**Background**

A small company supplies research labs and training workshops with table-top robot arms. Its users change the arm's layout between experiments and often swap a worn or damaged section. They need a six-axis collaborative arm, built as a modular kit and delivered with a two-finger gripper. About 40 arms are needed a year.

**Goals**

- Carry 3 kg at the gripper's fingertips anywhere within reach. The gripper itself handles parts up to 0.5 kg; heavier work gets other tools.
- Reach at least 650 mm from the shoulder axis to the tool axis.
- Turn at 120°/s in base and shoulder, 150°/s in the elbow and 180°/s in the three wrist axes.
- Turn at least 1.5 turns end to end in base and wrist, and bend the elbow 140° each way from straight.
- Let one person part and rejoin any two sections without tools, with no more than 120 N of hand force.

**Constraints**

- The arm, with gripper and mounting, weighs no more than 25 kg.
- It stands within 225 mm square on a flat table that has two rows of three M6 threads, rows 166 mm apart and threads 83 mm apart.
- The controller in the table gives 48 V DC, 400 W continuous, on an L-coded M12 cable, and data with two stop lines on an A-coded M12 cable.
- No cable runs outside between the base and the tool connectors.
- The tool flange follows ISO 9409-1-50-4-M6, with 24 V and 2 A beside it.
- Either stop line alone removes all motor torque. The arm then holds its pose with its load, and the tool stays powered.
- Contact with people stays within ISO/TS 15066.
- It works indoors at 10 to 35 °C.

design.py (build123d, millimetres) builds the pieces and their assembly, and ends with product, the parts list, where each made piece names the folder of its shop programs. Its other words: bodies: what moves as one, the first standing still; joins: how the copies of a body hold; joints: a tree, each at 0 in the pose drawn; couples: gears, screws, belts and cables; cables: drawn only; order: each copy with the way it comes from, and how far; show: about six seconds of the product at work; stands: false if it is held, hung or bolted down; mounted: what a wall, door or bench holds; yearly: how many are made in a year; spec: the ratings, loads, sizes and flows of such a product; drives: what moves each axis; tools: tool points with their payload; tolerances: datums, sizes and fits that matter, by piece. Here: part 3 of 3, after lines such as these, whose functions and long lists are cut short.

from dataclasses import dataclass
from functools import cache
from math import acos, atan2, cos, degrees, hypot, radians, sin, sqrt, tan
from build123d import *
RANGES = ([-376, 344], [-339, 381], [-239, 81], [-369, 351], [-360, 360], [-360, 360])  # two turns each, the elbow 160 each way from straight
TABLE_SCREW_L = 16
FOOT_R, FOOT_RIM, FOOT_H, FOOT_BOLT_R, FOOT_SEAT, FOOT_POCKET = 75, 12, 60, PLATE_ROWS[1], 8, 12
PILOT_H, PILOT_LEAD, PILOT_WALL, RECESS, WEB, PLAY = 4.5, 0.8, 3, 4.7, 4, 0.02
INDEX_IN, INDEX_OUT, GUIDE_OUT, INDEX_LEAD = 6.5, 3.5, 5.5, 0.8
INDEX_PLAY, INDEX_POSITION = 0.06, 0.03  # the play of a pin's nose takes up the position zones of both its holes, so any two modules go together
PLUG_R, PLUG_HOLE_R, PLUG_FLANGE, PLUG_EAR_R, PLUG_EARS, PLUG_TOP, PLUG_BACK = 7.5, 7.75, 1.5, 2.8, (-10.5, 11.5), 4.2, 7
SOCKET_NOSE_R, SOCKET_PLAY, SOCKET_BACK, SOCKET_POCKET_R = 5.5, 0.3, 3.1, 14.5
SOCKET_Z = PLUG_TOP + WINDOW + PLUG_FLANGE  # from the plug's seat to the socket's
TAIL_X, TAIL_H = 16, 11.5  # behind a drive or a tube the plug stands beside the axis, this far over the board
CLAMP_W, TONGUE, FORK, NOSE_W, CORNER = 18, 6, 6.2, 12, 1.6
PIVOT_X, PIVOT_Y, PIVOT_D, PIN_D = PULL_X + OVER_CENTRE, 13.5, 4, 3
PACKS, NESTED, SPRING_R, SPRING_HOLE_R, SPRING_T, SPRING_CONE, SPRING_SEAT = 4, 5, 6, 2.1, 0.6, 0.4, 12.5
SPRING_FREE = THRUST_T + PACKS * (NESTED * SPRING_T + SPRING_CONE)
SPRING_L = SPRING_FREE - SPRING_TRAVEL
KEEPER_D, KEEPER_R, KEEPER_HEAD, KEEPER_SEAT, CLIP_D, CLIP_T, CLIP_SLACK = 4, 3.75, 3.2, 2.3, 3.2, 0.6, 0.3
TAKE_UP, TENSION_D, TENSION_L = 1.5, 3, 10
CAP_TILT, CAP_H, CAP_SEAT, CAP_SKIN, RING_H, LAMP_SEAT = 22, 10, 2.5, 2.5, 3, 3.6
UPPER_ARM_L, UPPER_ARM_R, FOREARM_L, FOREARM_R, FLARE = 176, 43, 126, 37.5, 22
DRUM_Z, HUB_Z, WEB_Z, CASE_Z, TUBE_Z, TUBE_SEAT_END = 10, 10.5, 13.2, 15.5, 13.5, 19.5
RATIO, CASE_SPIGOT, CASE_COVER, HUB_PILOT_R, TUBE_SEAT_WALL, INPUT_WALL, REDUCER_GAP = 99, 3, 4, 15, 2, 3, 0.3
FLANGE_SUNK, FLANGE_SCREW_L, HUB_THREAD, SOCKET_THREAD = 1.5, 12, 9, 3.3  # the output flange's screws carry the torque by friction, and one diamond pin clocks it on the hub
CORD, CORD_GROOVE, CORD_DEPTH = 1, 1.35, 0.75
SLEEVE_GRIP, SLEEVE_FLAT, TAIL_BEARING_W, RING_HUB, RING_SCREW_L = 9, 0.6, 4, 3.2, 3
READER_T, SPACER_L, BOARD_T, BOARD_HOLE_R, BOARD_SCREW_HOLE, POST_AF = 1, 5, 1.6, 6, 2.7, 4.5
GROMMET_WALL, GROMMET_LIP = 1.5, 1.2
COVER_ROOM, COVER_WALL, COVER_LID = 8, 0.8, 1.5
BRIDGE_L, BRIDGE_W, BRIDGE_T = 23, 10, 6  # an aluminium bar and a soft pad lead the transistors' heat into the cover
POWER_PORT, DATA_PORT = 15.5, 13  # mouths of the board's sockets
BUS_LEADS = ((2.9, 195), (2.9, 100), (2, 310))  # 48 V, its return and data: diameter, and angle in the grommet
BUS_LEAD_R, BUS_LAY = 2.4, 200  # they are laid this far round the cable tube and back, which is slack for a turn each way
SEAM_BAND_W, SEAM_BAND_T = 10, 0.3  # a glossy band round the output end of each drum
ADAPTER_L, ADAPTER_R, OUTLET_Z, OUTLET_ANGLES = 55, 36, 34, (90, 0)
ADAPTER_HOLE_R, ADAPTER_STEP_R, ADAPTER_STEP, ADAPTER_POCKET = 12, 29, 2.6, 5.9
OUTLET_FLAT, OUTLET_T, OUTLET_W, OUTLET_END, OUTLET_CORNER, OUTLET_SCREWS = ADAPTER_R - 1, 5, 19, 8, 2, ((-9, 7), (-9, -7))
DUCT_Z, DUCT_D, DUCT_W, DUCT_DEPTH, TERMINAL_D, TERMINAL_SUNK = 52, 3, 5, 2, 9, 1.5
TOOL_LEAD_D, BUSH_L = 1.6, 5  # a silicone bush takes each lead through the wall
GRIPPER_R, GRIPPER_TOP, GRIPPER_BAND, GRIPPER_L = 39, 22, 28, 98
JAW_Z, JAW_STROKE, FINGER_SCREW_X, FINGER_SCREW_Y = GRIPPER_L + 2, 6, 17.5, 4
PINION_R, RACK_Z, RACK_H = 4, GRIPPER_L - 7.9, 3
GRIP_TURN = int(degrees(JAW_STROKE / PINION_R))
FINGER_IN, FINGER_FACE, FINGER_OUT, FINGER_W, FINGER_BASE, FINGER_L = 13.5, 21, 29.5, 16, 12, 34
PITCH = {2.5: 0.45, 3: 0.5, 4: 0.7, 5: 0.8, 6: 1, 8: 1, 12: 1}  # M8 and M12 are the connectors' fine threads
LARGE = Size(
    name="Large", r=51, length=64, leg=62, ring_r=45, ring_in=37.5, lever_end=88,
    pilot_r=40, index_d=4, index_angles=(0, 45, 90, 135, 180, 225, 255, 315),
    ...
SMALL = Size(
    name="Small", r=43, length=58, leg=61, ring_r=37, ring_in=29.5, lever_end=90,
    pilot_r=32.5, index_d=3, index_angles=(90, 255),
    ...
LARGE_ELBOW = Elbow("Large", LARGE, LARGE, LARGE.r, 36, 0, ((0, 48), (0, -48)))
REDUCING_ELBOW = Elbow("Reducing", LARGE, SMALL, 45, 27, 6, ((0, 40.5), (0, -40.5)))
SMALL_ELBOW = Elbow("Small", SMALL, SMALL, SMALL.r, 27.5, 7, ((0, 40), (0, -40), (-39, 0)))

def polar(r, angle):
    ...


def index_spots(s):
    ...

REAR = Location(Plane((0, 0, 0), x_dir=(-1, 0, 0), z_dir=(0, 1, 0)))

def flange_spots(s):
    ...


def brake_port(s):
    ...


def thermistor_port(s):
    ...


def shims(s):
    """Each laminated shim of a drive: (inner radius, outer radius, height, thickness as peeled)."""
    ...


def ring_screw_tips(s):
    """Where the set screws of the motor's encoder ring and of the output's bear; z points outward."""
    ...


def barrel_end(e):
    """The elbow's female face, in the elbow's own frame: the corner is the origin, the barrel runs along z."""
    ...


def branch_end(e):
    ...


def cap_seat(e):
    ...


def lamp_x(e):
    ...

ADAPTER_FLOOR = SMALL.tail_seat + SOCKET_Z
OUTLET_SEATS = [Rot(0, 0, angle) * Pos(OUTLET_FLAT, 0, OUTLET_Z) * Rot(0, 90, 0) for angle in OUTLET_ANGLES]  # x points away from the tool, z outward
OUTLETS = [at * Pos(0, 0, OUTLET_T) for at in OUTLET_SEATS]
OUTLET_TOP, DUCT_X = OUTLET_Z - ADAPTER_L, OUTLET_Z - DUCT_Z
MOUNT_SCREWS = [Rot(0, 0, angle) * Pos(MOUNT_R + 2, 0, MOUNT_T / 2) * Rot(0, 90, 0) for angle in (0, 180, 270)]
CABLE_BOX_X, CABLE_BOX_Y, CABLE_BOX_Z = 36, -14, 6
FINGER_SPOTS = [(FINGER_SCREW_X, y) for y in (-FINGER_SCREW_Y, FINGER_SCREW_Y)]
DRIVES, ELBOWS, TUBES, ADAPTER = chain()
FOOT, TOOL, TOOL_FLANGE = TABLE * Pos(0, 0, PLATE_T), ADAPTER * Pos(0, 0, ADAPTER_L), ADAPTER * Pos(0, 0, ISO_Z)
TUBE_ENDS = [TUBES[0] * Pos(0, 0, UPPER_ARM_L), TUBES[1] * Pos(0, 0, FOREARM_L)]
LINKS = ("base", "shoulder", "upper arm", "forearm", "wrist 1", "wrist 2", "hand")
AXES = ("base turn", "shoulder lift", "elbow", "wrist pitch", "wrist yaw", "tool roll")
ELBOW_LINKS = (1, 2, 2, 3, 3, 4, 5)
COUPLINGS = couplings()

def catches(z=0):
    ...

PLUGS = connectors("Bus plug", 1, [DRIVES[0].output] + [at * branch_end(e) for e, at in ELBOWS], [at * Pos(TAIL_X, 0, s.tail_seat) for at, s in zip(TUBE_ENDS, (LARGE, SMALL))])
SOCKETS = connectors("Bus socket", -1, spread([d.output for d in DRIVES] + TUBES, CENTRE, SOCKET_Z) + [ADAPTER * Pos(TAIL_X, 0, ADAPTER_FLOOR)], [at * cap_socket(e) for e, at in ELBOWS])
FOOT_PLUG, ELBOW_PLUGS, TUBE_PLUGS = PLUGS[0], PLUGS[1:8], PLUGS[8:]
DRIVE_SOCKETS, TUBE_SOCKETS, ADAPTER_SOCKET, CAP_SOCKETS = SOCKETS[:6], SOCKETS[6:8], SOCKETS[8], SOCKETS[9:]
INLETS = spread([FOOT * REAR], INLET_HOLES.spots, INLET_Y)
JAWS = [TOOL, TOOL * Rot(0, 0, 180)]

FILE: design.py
# ---------------------------------------------------------------- the product

def point(at, x=0, y=0, z=0):
    return [round(v, 3) for v in (at * Pos(x, y, z)).position]


def way(at, x=0, y=0, z=1):
    return [round(v, 6) for v in ((at * Pos(x, y, z)).position - at.position).normalized()]


def nth(name, index, count=1):
    """The names of the copies in the index-th set of count."""
    return [f"{name}-{index * count + k + 1}" for k in range(count)]


def made(name, material, finish):
    return {name: {"folder": name.lower().replace(" ", "_"), "material": material, "finish": finish}}


def bought(name, what, finish="steel", material="steel", grams=None, **more):
    return {name: {"bought": what, "finish": finish, "material": material, **({"grams": grams} if grams else {}), **more}}


def standard(name, what, **more):
    return {name: {"bought": what, **more}}


def hardened_pin(name, d, length):
    return bought(name, f"hardened dowel pin ISO 8734 {d:g} m6 x {length}", material="bearing steel 100Cr6")


def thread(male, d, start, end):
    return {"male": male, "d": d, "pitch": PITCH[d], "from": start, "to": end}


def post_threads(length, stud, tapped):
    return [thread(True, 2.5, [0, 0, 0], [0, 0, -stud]), thread(False, 2.5, [0, 0, length], [0, 0, length - tapped])]


ALU, HARD_ALU, BLACK, TURQUOISE = "aluminium 6061-T6", "aluminium 7075-T6", "#1b1c1f anodised aluminium", "#4fc3cc"
GRIPPER = "two-finger gripper Co-act EGP-C 40, servo motor with rack and pinion, 24 V, 140 N"
BUS = "blind-mate connector with pins in floating sleeves, 2 x 20 A and 8 x 3 A"

def sized_pieces(s):
    n, pick = s.name, lambda large, small: large if s is LARGE else small
    reducer = (f"TwinSpin cycloidal bearing reducer {2 * s.case_r:g} x {s.reducer_end - HUB_Z:g}, hollow-shaft version bored {2 * s.shaft_bore:g}, sealed, {RATIO}:1, "
               + "rated {} Nm, peak {} Nm, with its own roller output bearing for a tilting moment of {} Nm, made to order".format(*s.torques))
    hub_threads = [thread(False, 4, [x, y, HUB_Z], [x, y, HUB_Z + HUB_THREAD]) for x, y in flange_spots(s)]
    motor = f"frameless servo motor {2 * s.stator_r:g} x {s.stack} with thermistor, 48 V " + pick("325 W, 1.24 Nm at 2500 rpm", "100 W, 0.3 Nm at 3000 rpm")
    brake = f"spring-applied brake {2 * s.brake_r} x {s.brake_l}, 24 V " + pick("7 W, 1.4 Nm", "4 W, 0.35 Nm")
    encoder = lambda side: f"absolute magnetic ring encoder, 19 bit, 5 V, {n.lower()} {side} side" + ", with battery-free turn counter" * (side == "output")
    tail = f"ball bearing {s.tail_bearing} ZZ, {2 * s.tube_r} x {2 * s.tail_bearing_r:g} x {TAIL_BEARING_W}"
    laminated = {f"{n} {name}": {"bought": f"laminated shim ring {2 * inner:g} x {2 * outer:g} x {2 * t:g}, peelable in layers of 0.025", "finish": "steel", "material": "stainless steel 304"}
                 for name, (inner, outer, _, t) in shims(s).items()}
    pin = lambda out: f"hardened and ground diamond dowel pin {s.index_d} m6 x {INDEX_IN + out:g} with tapered nose"
    motor_screw, output_screw = ([thread(False, 2.5, point(tip, z=0.6), point(tip, z=RING_HUB))] for tip in ring_screw_tips(s))
    return (made(f"{n} output flange", HARD_ALU, BLACK) | made(f"{n} cable tube", ALU, "aluminium")
            | made(f"{n} drum", ALU, BLACK) | made(f"{n} motor housing", ALU, BLACK) | made(f"{n} end shield", ALU, "aluminium")
            | made(f"{n} motor shaft", "alloy steel 42CrMo4", "steel") | made(f"{n} tail sleeve", "steel C45", "steel") | made(f"{n} drive board", "FR4", "green plastic")
            | made(f"{n} tail cover", ALU, BLACK) | made(f"{n} plug stand", "PA12", "#17181b plastic") | made(f"{n} hook half", HARD_ALU, BLACK)
            | made(f"{n} elbow", "aluminium A356", "#1b1c1f paint") | made(f"{n} cap", "PA12", "#17181b plastic") | made(f"{n} cap ring", "PA12", "#8fe0e8 plastic")
            | made(f"{n} socket plate", ALU, "aluminium") | made(f"{n} clamp half", HARD_ALU, BLACK) | made(f"{n} lever", HARD_ALU, f"{TURQUOISE} anodised aluminium")
            | bought(f"{n} reducer case", reducer, grams=pick(590, 200)) | bought(f"{n} reducer hub", reducer, grams=pick(560, 205), threads=hub_threads)
            | bought(f"{n} reducer shaft", reducer, grams=pick(80, 40))
            | bought(f"{n} stator", motor, "copper", grams=pick(255, 62)) | bought(f"{n} rotor", motor, grams=pick(163, 34))
            | bought(f"{n} brake", brake, "blackened steel", grams=pick(190, 70)) | bought(f"{n} brake disc", brake, grams=pick(40, 15))
            | bought(f"{n} motor encoder ring", encoder("motor"), grams=pick(32, 24), threads=motor_screw) | bought(f"{n} motor encoder reader", encoder("motor"), "green plastic", "FR4", 4)
            | bought(f"{n} output encoder ring", encoder("output"), grams=pick(13, 8), threads=output_screw) | bought(f"{n} output encoder reader", encoder("output"), "green plastic", "FR4", 4)
            | bought(f"{n} seam band", f"self-adhesive tape {SEAM_BAND_W} x {SEAM_BAND_T}, glossy", "#33363c plastic", "TPU", 1)
            | bought(f"{n} tail bearing inner ring", tail, grams=pick(2.5, 1.2)) | bought(f"{n} tail bearing outer ring", tail, grams=pick(3.4, 1.9))
            | laminated
            | bought(f"{n} post", f"hexagon standoff M2.5 x {s.post_l:g}, male-female", "brass", "brass C360", 2, threads=post_threads(s.post_l, 6, 6))
            | bought(f"{n} index pin", pin(INDEX_OUT), material="bearing steel 100Cr6") | bought(f"{n} guide pin", pin(GUIDE_OUT), material="bearing steel 100Cr6")
            | bought(f"{n} hub dowel", pin(GUIDE_OUT), material="bearing steel 100Cr6") | standard(f"{n} O-ring", f"ORING {2 * s.spigot_r:g}x{CORD}")
            | standard(f"{n} housing screw", f"ISO4762 M3x{s.housing_screw[2]}")
            | standard(f"{n} bearing inner ring", f"BEARING {s.bearing}") | standard(f"{n} bearing outer ring", f"BEARING {s.bearing}"))


# Cap screws are class 12.9, and all screws in metal go in with a sealing threadlocker
PIECES = (
    made("Base plate", ALU, "#8d918e anodised aluminium") | made("Foot", ALU, BLACK) | made("Upper arm", ALU, BLACK) | made("Forearm", ALU, BLACK)
    | made("Reducing elbow", "aluminium A356", "#1b1c1f paint") | made("Reducing cap", "PA12", "#17181b plastic")
    | made("Tool adapter", ALU, BLACK) | made("Outlet plate", ALU, BLACK) | made("Finger", ALU, "aluminium")
    | made("Hinge link", "alloy steel 42CrMo4", "nickel") | made("Latch loop", "alloy steel 42CrMo4", "nickel") | made("Keeper", "alloy steel 42CrMo4", "blackened steel")
    | made("Safety catch", "steel DC01", f"{TURQUOISE} paint") | made("Heat bridge", ALU, "aluminium")
    | sized_pieces(LARGE) | sized_pieces(SMALL)
    | standard("Table screw", f"ISO4762 M6x{TABLE_SCREW_L}") | standard("Foot screw", "ISO4762 M6x16") | standard("Tool screw", "ISO4762 M6x12 with thread lock")
    | standard("Flange screw", f"ISO4762 M4x{FLANGE_SCREW_L}") | standard("Shield screw", "ISO4762 M2.5x10")
    | standard("Cover screw", "ISO7380 M2.5x5") | standard("Connector screw", "ISO7380 M2.5x4") | standard("Stand screw", "TAPPING 2.2x9.5")
    | bought("Ring screw", f"set screw M2.5 x {RING_SCREW_L} with nylon tip", threads=[thread(True, 2.5, [0, 0, 0], [0, 0, -RING_SCREW_L])]) | standard("Cap screw", "ISO4762 M2.5x8", finish="blackened steel")
    | standard("Catch screw", "ISO7380 M2.5x6", finish="blackened steel") | standard("Catch washer", "DIN137 M2.5", finish="blackened steel")
    | standard("Outlet screw", "ISO7380 M2.5x8", finish="blackened steel") | standard("Gripper screw", "ISO4762 M3x8") | standard("Finger screw", "ISO4762 M3x12")
    | standard("Foot dowel", "ISO2338 6x14") | standard("Tool dowel", "ISO2338 6x12") | standard("Keeper clip", f"DIN6799 {CLIP_D}")
    | hardened_pin("Hinge pin", PIN_D, CLAMP_W) | hardened_pin("Lever pin", PIVOT_D, NOSE_W) | hardened_pin("Loop pin", PIN_D, CLAMP_W)
    | bought("Tension screw", f"hardened set screw M{TENSION_D} x {TENSION_L} with ball end and locking patch", "blackened steel", threads=[thread(True, TENSION_D, [0, 0, 0], [0, 0, TENSION_D / 2 - TENSION_L])])
    | bought("Spring stack", f"{PACKS * NESTED} disc springs to EN 16983, {2 * SPRING_R} x {2 * SPRING_HOLE_R} x {SPRING_T}, {SPRING_T + SPRING_CONE:g} high, greased, in {PACKS} packs of {NESTED} "
             f"on a hardened washer, {SPRING_FREE:g} free, 2800 N at {SPRING_L:g}", "blackened steel", "spring steel")
    | bought("Status lamp", "LED 5 mm, 24 V 5 mA, with built-in resistor", "#7ffff0 plastic", "PC", 0.3)
    | bought("Grommet", f"split three-lead strain relief grommet for a {2 * BOARD_HOLE_R} hole in a {BOARD_T} panel", "black rubber", "silicone", 0.6)
    | bought("Lead bush", f"silicone sleeve {DUCT_D} x {TOOL_LEAD_D} x {BUSH_L}", "black rubber", "silicone", 0.03)
    | bought("Thermal pad", f"soft insulating gap pad {BRIDGE_L} x {BRIDGE_W} x 2.5, 6 W/mK", "grey rubber", "silicone", 1.5)
    | bought("Board spacer", f"hexagon standoff M2.5 x {SPACER_L}, male-female", "brass", "brass C360", 0.7, threads=post_threads(SPACER_L, 4, 4))
    | bought("Cover post", f"hexagon standoff M2.5 x {COVER_ROOM}, male-female", "brass", "brass C360", 1.1, threads=post_threads(COVER_ROOM, 5, 4.5))
    | bought("Bus plug", f"flanged plug of a {BUS}", "black plastic", "PBT-GF30", 5) | bought("Bus socket", f"flanged socket of a {BUS}", "black plastic", "PBT-GF30", 4)
    | bought("Tail plug", f"board plug of a {BUS}", "black plastic", "PBT-GF30", 4)
    | bought("Power inlet", "M12 panel plug, male, L-coded, 63 V 16 A", "nickel", "brass C360", 14, threads=[thread(True, 12, [0, 0, 0], [0, 0, -6])])
    | bought("Data socket", "M12 panel socket, female, A-coded, 5 poles, 60 V 4 A", "nickel", "brass C360", 14, threads=[thread(True, 12, [0, 0, 0], [0, 0, -6])])
    | bought("Tool socket", "M8 panel socket with potted leads, 4 poles, 30 V 3 A", "nickel", "brass C360", 5, threads=[thread(True, 8, [0, 0, 0], [0, 0, -3]), thread(False, 8, [0, 0, 7], [0, 0, 2.5])])
    | bought("Tool plug", "M8 angled cable plug, 4 poles, 30 V 3 A", "#6fbf9a plastic", "TPU", 6, threads=[thread(True, 8, [0, 0, 7], [0, 0, 3.2])])
    | bought("Gripper mount", "gripper flange ISO 9409-1-50-4-M6", BLACK, ALU, 90,
             threads=[thread(False, 3, point(at, z=-2), point(at, z=-9)) for at in MOUNT_SCREWS])
    | bought("Gripper head", GRIPPER, "#1f3560 plastic", "PA12", 130) | bought("Gripper light band", GRIPPER, "#7c86a0 plastic", "PC", 30)
    | bought("Gripper cover", GRIPPER, "#b9b7b2 plastic", "PA12", 30) | bought("Gripper body", GRIPPER, "#252a3a plastic", "PA12", 330)
    | bought("Gripper cable box", GRIPPER, "#252a3a plastic", "PA12", 12) | bought("Gripper pinion", GRIPPER, grams=2)
    | bought("Gripper jaw", GRIPPER, grams=17, threads=[thread(False, 3, [x, y, JAW_Z], [x, y, JAW_Z - 6]) for x, y in FINGER_SPOTS]))

bodies = {name: [] for name in LINKS} | {f"rotor {k + 1}": [] for k in range(6)}
joins, joints, couples, drives, cables = [], [], [], [], []


def put(names, at, z=1, travel=40, x=0, y=0):
    return {"put": names, "from": way(at, x, y, z), "travel": travel}


def group(name, *steps):
    return {"group": name, "steps": list(steps)}


def fit(connector, link):
    """A bus connector takes its leads' plug in the hand, and is then screwed on from outside."""
    alike = [c.name for c in PLUGS + SOCKETS if c.printed == connector.printed]
    screws = nth("Stand screw" if connector.printed else "Connector screw", alike.index(connector.name), 2)
    bodies[LINKS[link]] += [connector.name, *screws]
    return [put(names, connector.seat, connector.side, travel) for names, travel in (([connector.name], 15), (screws, 15))]


def index_pins(c, on):
    """The pins of coupling c, pressed into the male face of the copy named."""
    s, kind = COUPLINGS[c].size, COUPLINGS[c].pins
    pins = nth(f"{s.name} {kind} pin", sum(other.size is s and other.pins == kind for other in COUPLINGS[:c]), len(s.index_angles))
    bodies[LINKS[COUPLINGS[c].link]] += pins
    joins.extend([pin, on, "press"] for pin in pins)
    return put(pins, COUPLINGS[c].face, 1, 12)


def drive_steps(k, rear):
    """Drive k + 1: its bodies, joins and joints, and the steps that build it aside. rear is the coupling at its back."""
    s, at, j = DRIVES[k].size, DRIVES[k].housing, k % 3
    one = lambda name: f"{s.name} {name}-{j + 1}"
    some = lambda name, count: nth(f"{s.name} {name}", j, count)
    flange_screws = [f"Flange screw-{sum(d.size.screws for d in DRIVES[:k]) + i + 1}" for i in range(s.screws)]
    inner, outer, tag, housing_screws = some("bearing inner ring", 2), some("bearing outer ring", 2), f"drive {k + 1}", some("housing screw", s.housing_screw[1])
    shaft, sleeve, housing, shield, flange, board, cover = map(one, ("motor shaft", "tail sleeve", "motor housing", "end shield", "output flange", "drive board", "tail cover"))
    case, hub, reducer_input = map(one, ("reducer case", "reducer hub", "reducer shaft"))
    grommet, plug, bridge, pad = (f"{name}-{k + 1}" for name in ("Grommet", "Tail plug", "Heat bridge", "Thermal pad"))
    ring_screws, tail_bearing = nth("Ring screw", k, 2), [one("tail bearing outer ring"), one("tail bearing inner ring")]
    bodies[LINKS[k]] += [flange, hub, *map(one, ("hub dowel", "cable tube", "output ring shim", "output encoder ring")), tail_bearing[1], ring_screws[1], *flange_screws]
    bodies[LINKS[k + 1]] += [*map(one, ("drum", "O-ring", "stator", "seam band", "bearing shim", "brake", "motor encoder reader", "output encoder reader")),
                             case, housing, shield, board, cover, grommet, plug, bridge, pad, *outer, *housing_screws, *some("post", 4),
                             *(copy for name in ("Shield screw", "Board spacer", "Cover post", "Cover screw") for copy in nth(name, k, 4))]
    bodies[f"rotor {k + 1}"] += [shaft, sleeve, reducer_input, *map(one, ("rotor", "brake disc", "motor ring shim", "motor encoder ring")), tail_bearing[0], ring_screws[0], *inner]
    joins.extend([[one("stator"), housing, "glue"], [one("rotor"), shaft, "glue"], [sleeve, shaft, "press"], [tail_bearing[0], sleeve, "press"],
                  [inner[0], shaft, "press"], [inner[1], shaft, "press"], [one("cable tube"), flange, "glue"],
                  [one("hub dowel"), flange, "press"], [plug, board, "solder"], [grommet, board, "press"], [bridge, cover, "glue"], [pad, bridge, "glue"],
                  [one("seam band"), one("drum"), "glue"]])
    motor = f"motor {k + 1}"
    joints.extend([{"name": AXES[k], "type": "hinge", "on": LINKS[k], "moves": LINKS[k + 1], "at": point(at, z=(CASE_Z + s.joint_z) / 2), "axis": way(at),
                    "range": RANGES[k]},
                   {"name": motor, "type": "hinge", "on": LINKS[k + 1], "moves": f"rotor {k + 1}", "at": point(at, z=s.stack_z), "axis": way(at)}])
    couples.append({"follows": motor, "drive": AXES[k], "ratio": RATIO, "between": [reducer_input, hub], "unit": True})
    rated, peak, _ = s.torques
    drives.append({"joint": AXES[k], "by": [one("stator"), one("rotor")], "rated": rated, "peak": peak, "speed": (120, 120, 150, 180, 180, 180)[k], "brake": True})
    back, front = lambda names, travel=40: put(names, at, 1, travel), lambda names, travel=40: put(names, at, -1, travel)
    motor_tip, output_tip = ring_screw_tips(s)
    return [  # the reducer goes on the finished motor, whose shaft is turned until the tangs drop in; the output flange comes after the drum, with the cable tube
        group(f"{tag} output", {"put": [flange]}, back([one("hub dowel")], 20), back([one("cable tube")], 30)),
        group(f"{tag} sleeve", {"put": [sleeve]}, back(tail_bearing, 10)),
        group(f"{tag} rotor", {"put": [shaft]}, back([one("rotor")], 60), front([outer[0], inner[0]], 30), back([outer[1], inner[1]], 30), back([f"@{tag} sleeve"], 15)),
        group(f"{tag} shield", {"put": [shield]}, front([one("bearing shim")], 15)),
        group(f"{tag} board", {"put": [board]}, back([plug], 8), back([grommet], 8)),
        group(f"{tag} cover", {"put": [cover]}, front([bridge], 50), front([pad], 45)),
        group(tag, {"put": [housing]}, index_pins(rear, housing), back([one("stator")], 45), back([f"@{tag} rotor"], 60), back([f"@{tag} shield"]), back(nth("Shield screw", k, 4), 20),
              front([one("O-ring")], 15), front([case, hub, reducer_input], 20), front([one("drum")], 50), front(housing_screws, 45), front([f"@{tag} output"], 115), front(flange_screws, 20),
              back([one("brake"), one("brake disc")], 30), back([one("motor ring shim")], 15), back([one("motor encoder ring")], 15), put(ring_screws[:1], at * motor_tip, 1, 12),
              back([one("output ring shim")], 15), back([one("output encoder ring")], 15), put(ring_screws[1:], DRIVES[k].output * output_tip, 1, 6), back(some("post", 4), 25),
              back([one("motor encoder reader"), one("output encoder reader")], 15), back(nth("Board spacer", k, 4), 12), back([f"@{tag} board"], 15),
              back(nth("Cover post", k, 4), 12), *fit(DRIVE_SOCKETS[k], k), back([f"@{tag} cover"], 50), back(nth("Cover screw", k, 4), 12),
              {"put": [one("seam band")], "in_place": "wound"})]


# A clamp is pinned together and set on the bench, swung round its two flanges, latched and locked; it opens again without a tool.
def clamp_steps(c, side):
    """Closes coupling c; its pins go in from that side of the face. The hook half comes with the link pinned to it, pressed over an anvil on the bench."""
    s, at, face, seat = COUPLINGS[c].size, COUPLINGS[c].clamp, COUPLINGS[c].face, catches()[c]
    half, hook, handle = (f"{s.name} {name}-{sum(other.size is s for other in COUPLINGS[:c + 1])}" for name in ("clamp half", "hook half", "lever"))
    small = [f"{name}-{c + 1}" for name in ("Hinge link", "Lever pin", "Latch loop", "Loop pin", "Tension screw", "Keeper", "Spring stack", "Keeper clip",
                                            "Safety catch", "Catch washer", "Catch screw")]
    (link, lever_pin, loop, loop_pin, screw, keeper, springs, clip, *catch), hinge_pins = small, nth("Hinge pin", c, 2)
    bodies[LINKS[COUPLINGS[c].link]] += [half, hook, handle, *hinge_pins, *small]
    joins.extend([*([pin, link, "press"] for pin in hinge_pins), [lever_pin, half, "glue"], [loop_pin, loop, "press"], [clip, keeper, "snap"]])
    hook_on = put([f"@hook {c + 1}"], at, 0, 60, y=-1)
    if c == 10:  # the tab of the clamp before stands in its way, so it goes on from the open side and is turned to its place
        hook_on = put([f"@hook {c + 1}"], at * Rot(0, 0, 135), 0, 60, y=-1) | {"turn": {"at": point(at), "axis": way(at), "angle": 135}}
    return [group(f"keeper {c + 1}", {"put": [keeper]}, put([springs], at, 0, 25, y=1)),
            group(f"hook {c + 1}", {"put": [hook]}, put([f"@keeper {c + 1}"], at, 0, 25, y=-1), put([clip], at, 0, 10, x=1),
                  put([link], at, 0, 10, x=-1), put(hinge_pins[1:], face, side, 20)),
            group(f"lever {c + 1}", {"put": [half]}, put([handle], at, 0, 15, 1, 1), put([lever_pin], face, side, 20), *(put([name], seat, 1, 10) for name in catch)),
            hook_on, put([f"@lever {c + 1}"], at, 0, 60, y=1), put(hinge_pins[:1], face, side, 20),
            put([loop], at, 0, 12, x=1), put([loop_pin], face, side, 20), put([screw], at, 0, 12, y=-1)]


def elbow_steps(e, c):
    """Elbow e + 1, whose branch ends at coupling c, built aside as a closed module."""
    s, at = ELBOWS[e]
    shell, lid = (f"{s.name} {name}-{sum(kind is s for kind, _ in ELBOWS[:e + 1])}" for name in ("elbow", "cap"))
    ring = f"{s.branch.name} cap ring-{sum(kind.branch is s.branch for kind, _ in ELBOWS[:e + 1])}"
    lamp, seat, link = f"Status lamp-{e + 1}", at * cap_seat(s), ELBOW_LINKS[e]
    screws = [f"Cap screw-{sum(len(size.cap_screws) for size, _ in ELBOWS[:e]) + i + 1}" for i in range(len(s.cap_screws))]
    bodies[LINKS[link]] += [shell, lid, ring, lamp, *screws]
    joins.extend([[ring, lid, "glue"], [lamp, lid, "glue"]])
    return [group(f"cap {e + 1}", {"put": [lid]}, put([ring], seat, 1, 8), put([lamp], seat, -1, 15), *fit(CAP_SOCKETS[e], link)),
            group(f"elbow {e + 1}", {"put": [shell]}, index_pins(c, shell), put([f"@cap {e + 1}"], seat, 1, 55), put(screws, seat, 1, 20), *fit(ELBOW_PLUGS[e], link))]


def tube_steps(t, c):
    """The upper arm (0) or the forearm (1), whose male end is at coupling c."""
    size, link, at = (LARGE, SMALL)[t].name, t + 2, TUBES[t]
    tube, plate, column = ("Upper arm-1", "Forearm-1")[t], f"{size} socket plate-1", f"{size} plug stand-1"
    bodies[LINKS[link]] += [tube, plate, column]
    joins.extend([[plate, tube, "glue"], [column, tube, "glue"]])
    return [group(f"tube {t + 1}", {"put": [tube]}, index_pins(c, tube), put([plate], at, -1, 15), put([column], at, 1, 15), *fit(TUBE_SOCKETS[t], link), *fit(TUBE_PLUGS[t], link)),
            put([f"@tube {t + 1}"], at, 1, 20)]


def assembly_order():
    ground = Location()
    joins.extend([pin, "Base plate-1", "press"] for pin in nth("Foot dowel", 0, 2))
    steps = [{"put": ["Base plate-1"]}, put(nth("Table screw", 0, 6), ground), put(nth("Foot dowel", 0, 2), ground),
             group("foot", {"put": ["Foot-1"]}, put(["Power inlet-1", "Data socket-1"], REAR, 1, 30), *fit(FOOT_PLUG, 0), index_pins(0, "Foot-1")),
             put(["@foot"], ground), put(nth("Foot screw", 0, 4), ground, 1, 70)]
    c, e = 0, 0
    for k, drive in enumerate(DRIVES):
        steps += drive_steps(k, c + 1) + [put([f"@drive {k + 1}"], drive.output, 1, 20)] + clamp_steps(c, 1)
        c += 1
        for has_tube in {1: (True, False), 2: (True, False), 5: ()}.get(k, (False,)):
            steps += elbow_steps(e, c + 1) + [put([f"@elbow {e + 1}"], ELBOWS[e][1], 1, 80)] + clamp_steps(c, -1)
            c, e = c + 1, e + 1
            if has_tube:
                steps += tube_steps(k - 1, c + 1) + clamp_steps(c, 1)
                c += 1
    fixed = [f"Gripper {name}-1" for name in ("head", "light band", "cover", "body", "cable box")]
    bodies["hand"] += ["Tool adapter-1", "Tool plug-1", "Tool dowel-1", "Gripper mount-1", *fixed, *nth("Lead bush", 0, 2), *nth("Outlet plate", 0, 2), *nth("Outlet screw", 0, 4),
                       *nth("Tool socket", 0, 2), *nth("Tool screw", 0, 4), *nth("Gripper screw", 0, 3)]
    for k, side in enumerate(("right", "left")):
        bodies[f"{side} finger"] = [f"Gripper jaw-{k + 1}", f"Finger-{k + 1}", *nth("Finger screw", k, 2)]
        joints.append({"name": f"{side} jaw", "type": "slide", "on": "hand", "moves": f"{side} finger", "at": point(JAWS[k], FINGER_SCREW_X, 0, GRIPPER_L - 4),
                       "axis": way(JAWS[k], -1, 0, 0), "range": [0, JAW_STROKE]})
        couples.append({"follows": f"{side} jaw", "drive": "grip", "ratio": round(radians(PINION_R), 5), "between": [f"Gripper jaw-{k + 1}", "Gripper pinion-1"], "unit": True})
    bodies["pinion"] = ["Gripper pinion-1"]
    joints.append({"name": "grip", "type": "hinge", "on": "hand", "moves": "pinion", "at": point(TOOL, z=RACK_Z), "axis": way(TOOL), "range": [0, GRIP_TURN]})
    drives.append({"joint": "grip", "by": ["Gripper body-1", "Gripper pinion-1"], "rated": 0.56, "peak": 0.56, "speed": 430})  # 140 N on the two racks together
    joins.extend([["Tool dowel-1", "Gripper mount-1", "press"], *([bush, "Tool adapter-1", "press"] for bush in nth("Lead bush", 0, 2))])
    outlets = [(k, f"outlet {k + 1}", ADAPTER * at) for k, at in enumerate(OUTLETS)]
    return steps + [
        *(group(name, {"put": [f"Outlet plate-{k + 1}"]}, put([f"Tool socket-{k + 1}"], at, 1, 12)) for k, name, at in outlets),
        group("adapter", {"put": ["Tool adapter-1"]}, *(put(names, at, 1, 12) for k, name, at in outlets for names in (nth("Lead bush", k), [f"@{name}"], nth("Outlet screw", k, 2))),
              *fit(ADAPTER_SOCKET, 6)),
        put(["@adapter"], ADAPTER, 1, 55), *clamp_steps(c, -1),
        group("mount", {"put": ["Gripper mount-1"]}, put(["Tool dowel-1"], TOOL, -1, 15)), put(["@mount"], TOOL, 1, 15), put(nth("Tool screw", 0, 4), TOOL, 1, 25),
        put([*fixed, "Gripper pinion-1", *nth("Gripper jaw", 0, 2)], TOOL, 1, 25), *(put([f"Gripper screw-{k + 1}"], TOOL_FLANGE * at, 1, 15) for k, at in enumerate(MOUNT_SCREWS)),
        put(nth("Finger", 0, 2), TOOL, 1, 15), put(nth("Finger screw", 0, 4), TOOL, 1, 40), put(["Tool plug-1"], ADAPTER * OUTLETS[0], 1, 12)]


order = assembly_order()

# Electrics: the controller, its 48 V 20 A SELV supply, 15 A fuse, braking shunt, safety relay, stop button and brake release button stand in the table
#   48 V rail, 8 A, 15 A peak: the foot's power inlet, a red and a black lead (3 cores of 0.5 mm2 each), then J1 in and the tail plug J3 out on each drive board.
#     The black lead is the only return. Every coupling has a plug and a socket, so no lead crosses one.
#   Data lead (CAN high and low, two 24 V stop lines): the foot's data socket, then J2 in and J3 out on each drive board; JP1 ends the bus on drive 6.
#     The TVS arrays D3 and D4 clamp the CAN pair at J2 and J3.
#     The stop button opens the safety relay, which cuts both stop lines and watches them for cross faults. Either line alone takes the torque away, without firmware:
#     line A feeds the gate drivers; line B feeds the buffer U11 that all six gate signals pass, and holds the brake's supply switch Q10 on.
#     While the controller chip is blank or in reset, pull-downs on the buffer's inputs and on the gates of Q7 to Q9 keep the bridges, the brake and the tool's switches off.
#     Each board reads both lines, drops its brake by Q7 if either is dead, and reports lines that disagree.
#     The 48 V stay on, so the encoders count on and the gripper keeps its hold. The release button feeds line B alone: the controller can then open one chosen brake while the motors stay dead.
#   24 V rail, 1 A, from converter U6 on each drive board: its brake (switch Q10 in its plus and Q7 in its minus, plug J6, brake lead).
#   24 V tool rail, 2.5 A, from converter U10 on the small boards: on drive 6 the gripper (switches Q8 and Q9, J3, tool sockets, tool cable).
#     When a short or an overload pulls it down, U10 tells the controller chip, which switches it off.
#   12 V, 0.1 A (U8, from stop line A) for the gate drivers; 3.3 V, 0.1 A (U12, from stop line B) for the buffer;
#     5 V, 0.3 A (U7) for the encoders and CAN; 3.3 V, 0.1 A (U9) for the controller chip.
#   Each motor (large 9 A, 16 A peak; small 5 A, 10 A peak): half bridges Q1 to Q6, plug J5, motor lead; its thermistor: plug J10, a lead beside it.
#     The controller chip's amplifiers read the shunts R1 to R3, each through two tracks of its own.
#   Motor and output encoder: their readers' spring contacts on the pads J7 and J8. Each cap's lamp hangs between stop line B and ground at the cap's socket.
# Inside the arm a lead is a bundle of loose, fine-stranded cores, drawn as one cable without its plug


def lead(d, finish, *stations):
    """stations: (link, frame, place, heading)."""
    cables.append({"d": d, "finish": finish, "through": [[LINKS[link], point(at, *place), way(at, *heading)] for link, at, place, heading in stations]})


UPWARD, DOWNWARD = (0, 0, 1), (0, 0, -1)


def twisting_lead(k, d, finish, angle, port):
    """Up the cable tube of drive k + 1 with a lay that opens as the joint turns, through the grommet's grip, and over to its port on the board."""
    s, at, start = DRIVES[k].size, DRIVES[k].housing, SOCKET_Z + SOCKET_BACK
    length, top, stations = s.board_z - GROMMET_LIP - start, at * Pos(0, 0, s.board_top), []
    for i in range(9):
        turn, slope = BUS_LAY * sin(radians(22.5 * i)) ** 2, radians(BUS_LAY) * radians(180) * sin(radians(45 * i)) * BUS_LEAD_R / length
        stations.append((k + (i > 4), at * Rot(0, 0, angle + turn), (BUS_LEAD_R, 0, start + length * i / 8), (0, slope, 1)))
    (x, y), (port_x, port_y, _) = polar(BUS_LEAD_R, angle), port
    toward = Vector(port_x - x, port_y - y).normalized()
    lead(d, finish, *stations, (k + 1, top, (x, y, GROMMET_LIP), UPWARD), (k + 1, top, (x + 5 * toward.X, y + 5 * toward.Y, COVER_ROOM - 2), tuple(toward)),
         (k + 1, top, port, (toward.X, toward.Y, -0.5)))


def bus_leads():
    """Each of the three, module by module from the foot to the last board."""
    inlets = (INLETS[0] * Pos(1.7, 0), INLETS[0] * Pos(-1.7, 0), INLETS[1])
    ports = ((-POWER_PORT, -3, 1.8), (-POWER_PORT, 3, 1.8), (0, -DATA_PORT, 2.6))
    for (d, angle), finish, inlet, port in zip(BUS_LEADS, ("red rubber", "black rubber", "grey rubber"), inlets, ports):
        x, y = polar(BUS_LEAD_R, angle)
        leaves, reaches = (lambda link, c: (link, c.seat, (x, y, SOCKET_BACK), UPWARD)), (lambda link, c: (link, c.seat, (x, y, -PLUG_BACK), UPWARD))
        lead(d, finish, (0, inlet, (0, 0, -6), DOWNWARD), (0, inlet, (0, 0, -18), DOWNWARD), reaches(0, FOOT_PLUG))
        for k in range(len(DRIVES)):
            twisting_lead(k, d, finish, angle, port)
        for link, socket, plug in zip(ELBOW_LINKS, CAP_SOCKETS, ELBOW_PLUGS):
            lead(d, finish, leaves(link, socket), (link, socket.seat, (12, y, SOCKET_BACK + 13 - x), (1, 0, 0)), reaches(link, plug))
        for link, socket, end, plug in zip((2, 3), TUBE_SOCKETS, TUBE_ENDS, TUBE_PLUGS):
            lead(d, finish, leaves(link, socket), (link, end, (x - 22, y, -60), UPWARD), (link, end, (TAIL_X + x, y, 0), UPWARD), reaches(link, plug))


def drive_leads():
    """Motor, thermistor and brake, to the underside of each board; they are plugged from the rim before the cover goes on."""
    for k, drive in enumerate(DRIVES):
        s, link, at = drive.size, k + 1, drive.housing
        winding, (port_x, port_y) = s.stack_end + s.winding, thermistor_port(s)
        lead(3.5 if s is LARGE else 3, "orange rubber", *((link, at, (1.1, s.lead_r, z), UPWARD) for z in (winding, s.brake_z)),
             (link, at, (*polar(s.lead_r + 2.5, 74), s.brake_end), UPWARD), (link, at, (1.1, s.lead_r, s.board_z), UPWARD))
        lead(2, "white plastic", *((link, at, (-1.8, s.lead_r, z), UPWARD) for z in (winding, s.brake_end)),
             (link, at, (-8.5, s.lead_r - 1.5, s.board_z - 2.5), (-1, -0.5, 0.35)), (link, at, (port_x, port_y, s.board_z - 1.5), (-0.4, -1, 0)))
        lead(2, "black rubber", (link, at, (0, -s.brake_r, s.brake_end - 6), (0, -0.6, 1)), (link, at, (0, -s.lead_r, s.brake_end + 2), UPWARD), (link, at, (*brake_port(s), s.board_z), UPWARD))


def lamp_leads():
    """Each pair stays on its cap, from the lamp over the bus leads to the socket."""
    for (e, at), link, socket in zip(ELBOWS, ELBOW_LINKS, CAP_SOCKETS):
        for side, sheath in ((1, "red rubber"), (-1, "black rubber")):
            lead(1, sheath, (link, at * cap_seat(e), (lamp_x(e), side * 1.2, LAMP_SEAT - 5), (-1, 0, -1)), (link, socket.seat, (-5, side * 3.8, SOCKET_BACK + 12), DOWNWARD),
                 (link, socket.seat, (-1 + side, side * 4, SOCKET_BACK), DOWNWARD))


def tool_leads():
    """From the adapter's socket along its floor, to which they are bonded, out through the wall and down the ducts to the two tool sockets; then the gripper's own cable."""
    floor, duct, wrap = ADAPTER_FLOOR - 1.1, DUCT_DEPTH / 2, OUTLET_FLAT + OUTLET_T + 12.5
    ways = ([((2, 12, floor), (-0.1, 1, 0))], [((6, -12, floor), (0.7, -1, 0)), ((16, -17, floor), (1, 0, 0)), ((23.5, -11, floor), (0.4, 1, 0)), ((25.5, -3.5, floor - 0.5), (0.3, 1, -0.1))])
    for side, seat, along in zip((1, -1), OUTLET_SEATS, ways):
        in_duct = [((DUCT_X, 0, ADAPTER_STEP_R - OUTLET_FLAT), UPWARD), ((DUCT_X, 0, -1.5), UPWARD), ((DUCT_X + 2.5, 0, duct), (1, 0, 0)),
                   ((-TERMINAL_D / 2, 0, duct), (1, 0, 0)), ((-2, 0, 0), (1, 0, 0)), ((0, 0, DUCT_DEPTH), UPWARD)]
        lead(TOOL_LEAD_D, "black rubber", (6, ADAPTER_SOCKET.seat, (0, side * 1.5, SOCKET_BACK), (-1, 0, 1)), (6, ADAPTER, (4, side * 3, ADAPTER_FLOOR + 1), (-0.2, side * 0.3, -1)),
             *((6, ADAPTER, *station) for station in along), *((6, ADAPTER * seat, *station) for station in in_duct))
    lead(4, "black rubber", (6, ADAPTER, (20, wrap, OUTLET_Z), (1, 0, 0)), (6, ADAPTER, (wrap - 4, 20, OUTLET_Z + 8), (0.3, -1, 0.3)),
         (6, ADAPTER, (wrap - 5, -8, ADAPTER_L - 4), (-0.4, -1, 0.6)), (6, TOOL, (CABLE_BOX_X + 3, CABLE_BOX_Y, CABLE_BOX_Z), UPWARD))


bus_leads()
drive_leads()
lamp_leads()
tool_leads()


def placed(holes, position):
    return [{"at": hole, "size": "H7", "position": position} for hole in holes]


def coupling_tolerances(*faces):
    """Each face is (size, frame, way): way is 1 into a female flange, -1 into a male one. The first gives the datums: its rim, its pilot and one index hole."""
    s, at, way_in = faces[0]
    datums = [point(at, (s.neck_r + s.tip_r) / 2), point(at, s.pilot_r - PLAY * (way_in < 0), 0, PILOT_H / 2), point(at, *index_spots(s)[0], way_in * INDEX_OUT)]
    holes = [point(at, x, y, way_in * INDEX_OUT) for s, at, way_in in faces for x, y in index_spots(s)]
    return {"general": "ISO 2768-mK", "datums": datums, "features": placed(holes, INDEX_POSITION)}


def pin_tolerances():
    """The pin holes of each face are reamed in one set-up, with the spindle clocked to that face's pilot."""
    female, male = (lambda s, at=Location(): (s, at, 1)), (lambda s, z=0, at=Location(): (s, at * Pos(0, 0, z), -1))
    faces = {"Foot": [male(LARGE, FOOT_H)], "Upper arm": [female(LARGE), male(LARGE, UPPER_ARM_L)], "Forearm": [female(SMALL), male(SMALL, FOREARM_L)], "Tool adapter": [female(SMALL)]}
    for s in (LARGE, SMALL):
        faces |= {f"{s.name} output flange": [female(s)], f"{s.name} motor housing": [male(s, s.length)]}
    for e in (LARGE_ELBOW, REDUCING_ELBOW, SMALL_ELBOW):
        faces[f"{e.name} elbow"] = [female(e.barrel, barrel_end(e)), male(e.branch, at=branch_end(e))]
    return {name: coupling_tolerances(*ends) for name, ends in faces.items()}


def reach_to(base, shoulder, bend, roll=0, yaw=0):
    """A move that keeps axis 5 level."""
    return {"base turn": base, "shoulder lift": shoulder, "elbow": bend, "wrist pitch": bend - shoulder, "wrist yaw": yaw, "tool roll": roll}


product = {
    "name": "Modular six-axis collaborative arm with two-finger gripper",
    "yearly": 40,
    "pieces": PIECES, "bodies": bodies, "joins": joins, "joints": joints, "couples": couples, "drives": drives, "order": order,
    "tools": [{"on": "Gripper body-1", "at": point(TOOL, z=JAW_Z + FINGER_L - 6), "payload_kg": 3}],  # the arm's rating; the gripper that is fitted is sold for work of 0.7 kg
    "cables": cables, "tolerances": pin_tolerances(),
    "show": [{"move": reach_to(0, -12, 4), "seconds": 1}, {"move": {"grip": GRIP_TURN}, "seconds": 0.4},
             {"move": reach_to(-25, 12, -12, 90, 35), "seconds": 1.2}, {"move": reach_to(-65, -12, 4, 180), "seconds": 1.3}, {"move": {"grip": 0}, "seconds": 0.4},
             {"move": reach_to(20, 18, -25, -60, -40), "seconds": 1.6}, {"move": reach_to(0, 0, 0), "seconds": 0.8}],
    "stands": False, "mounted": ["Base plate-1", *nth("Table screw", 0, 6)],
    "spec": {"grams": 18750,  # an estimate: 17 kg for the arm, with plate and gripper
             "volts": 48, "watts": 400, "mates": [["Tool adapter-1", "PCD 50"]],
             "loads": [{"on": "Gripper body-1", "newtons": 30, "way": [0, 0, -1], "at": point(TOOL, z=GRIPPER_L)}]},
}
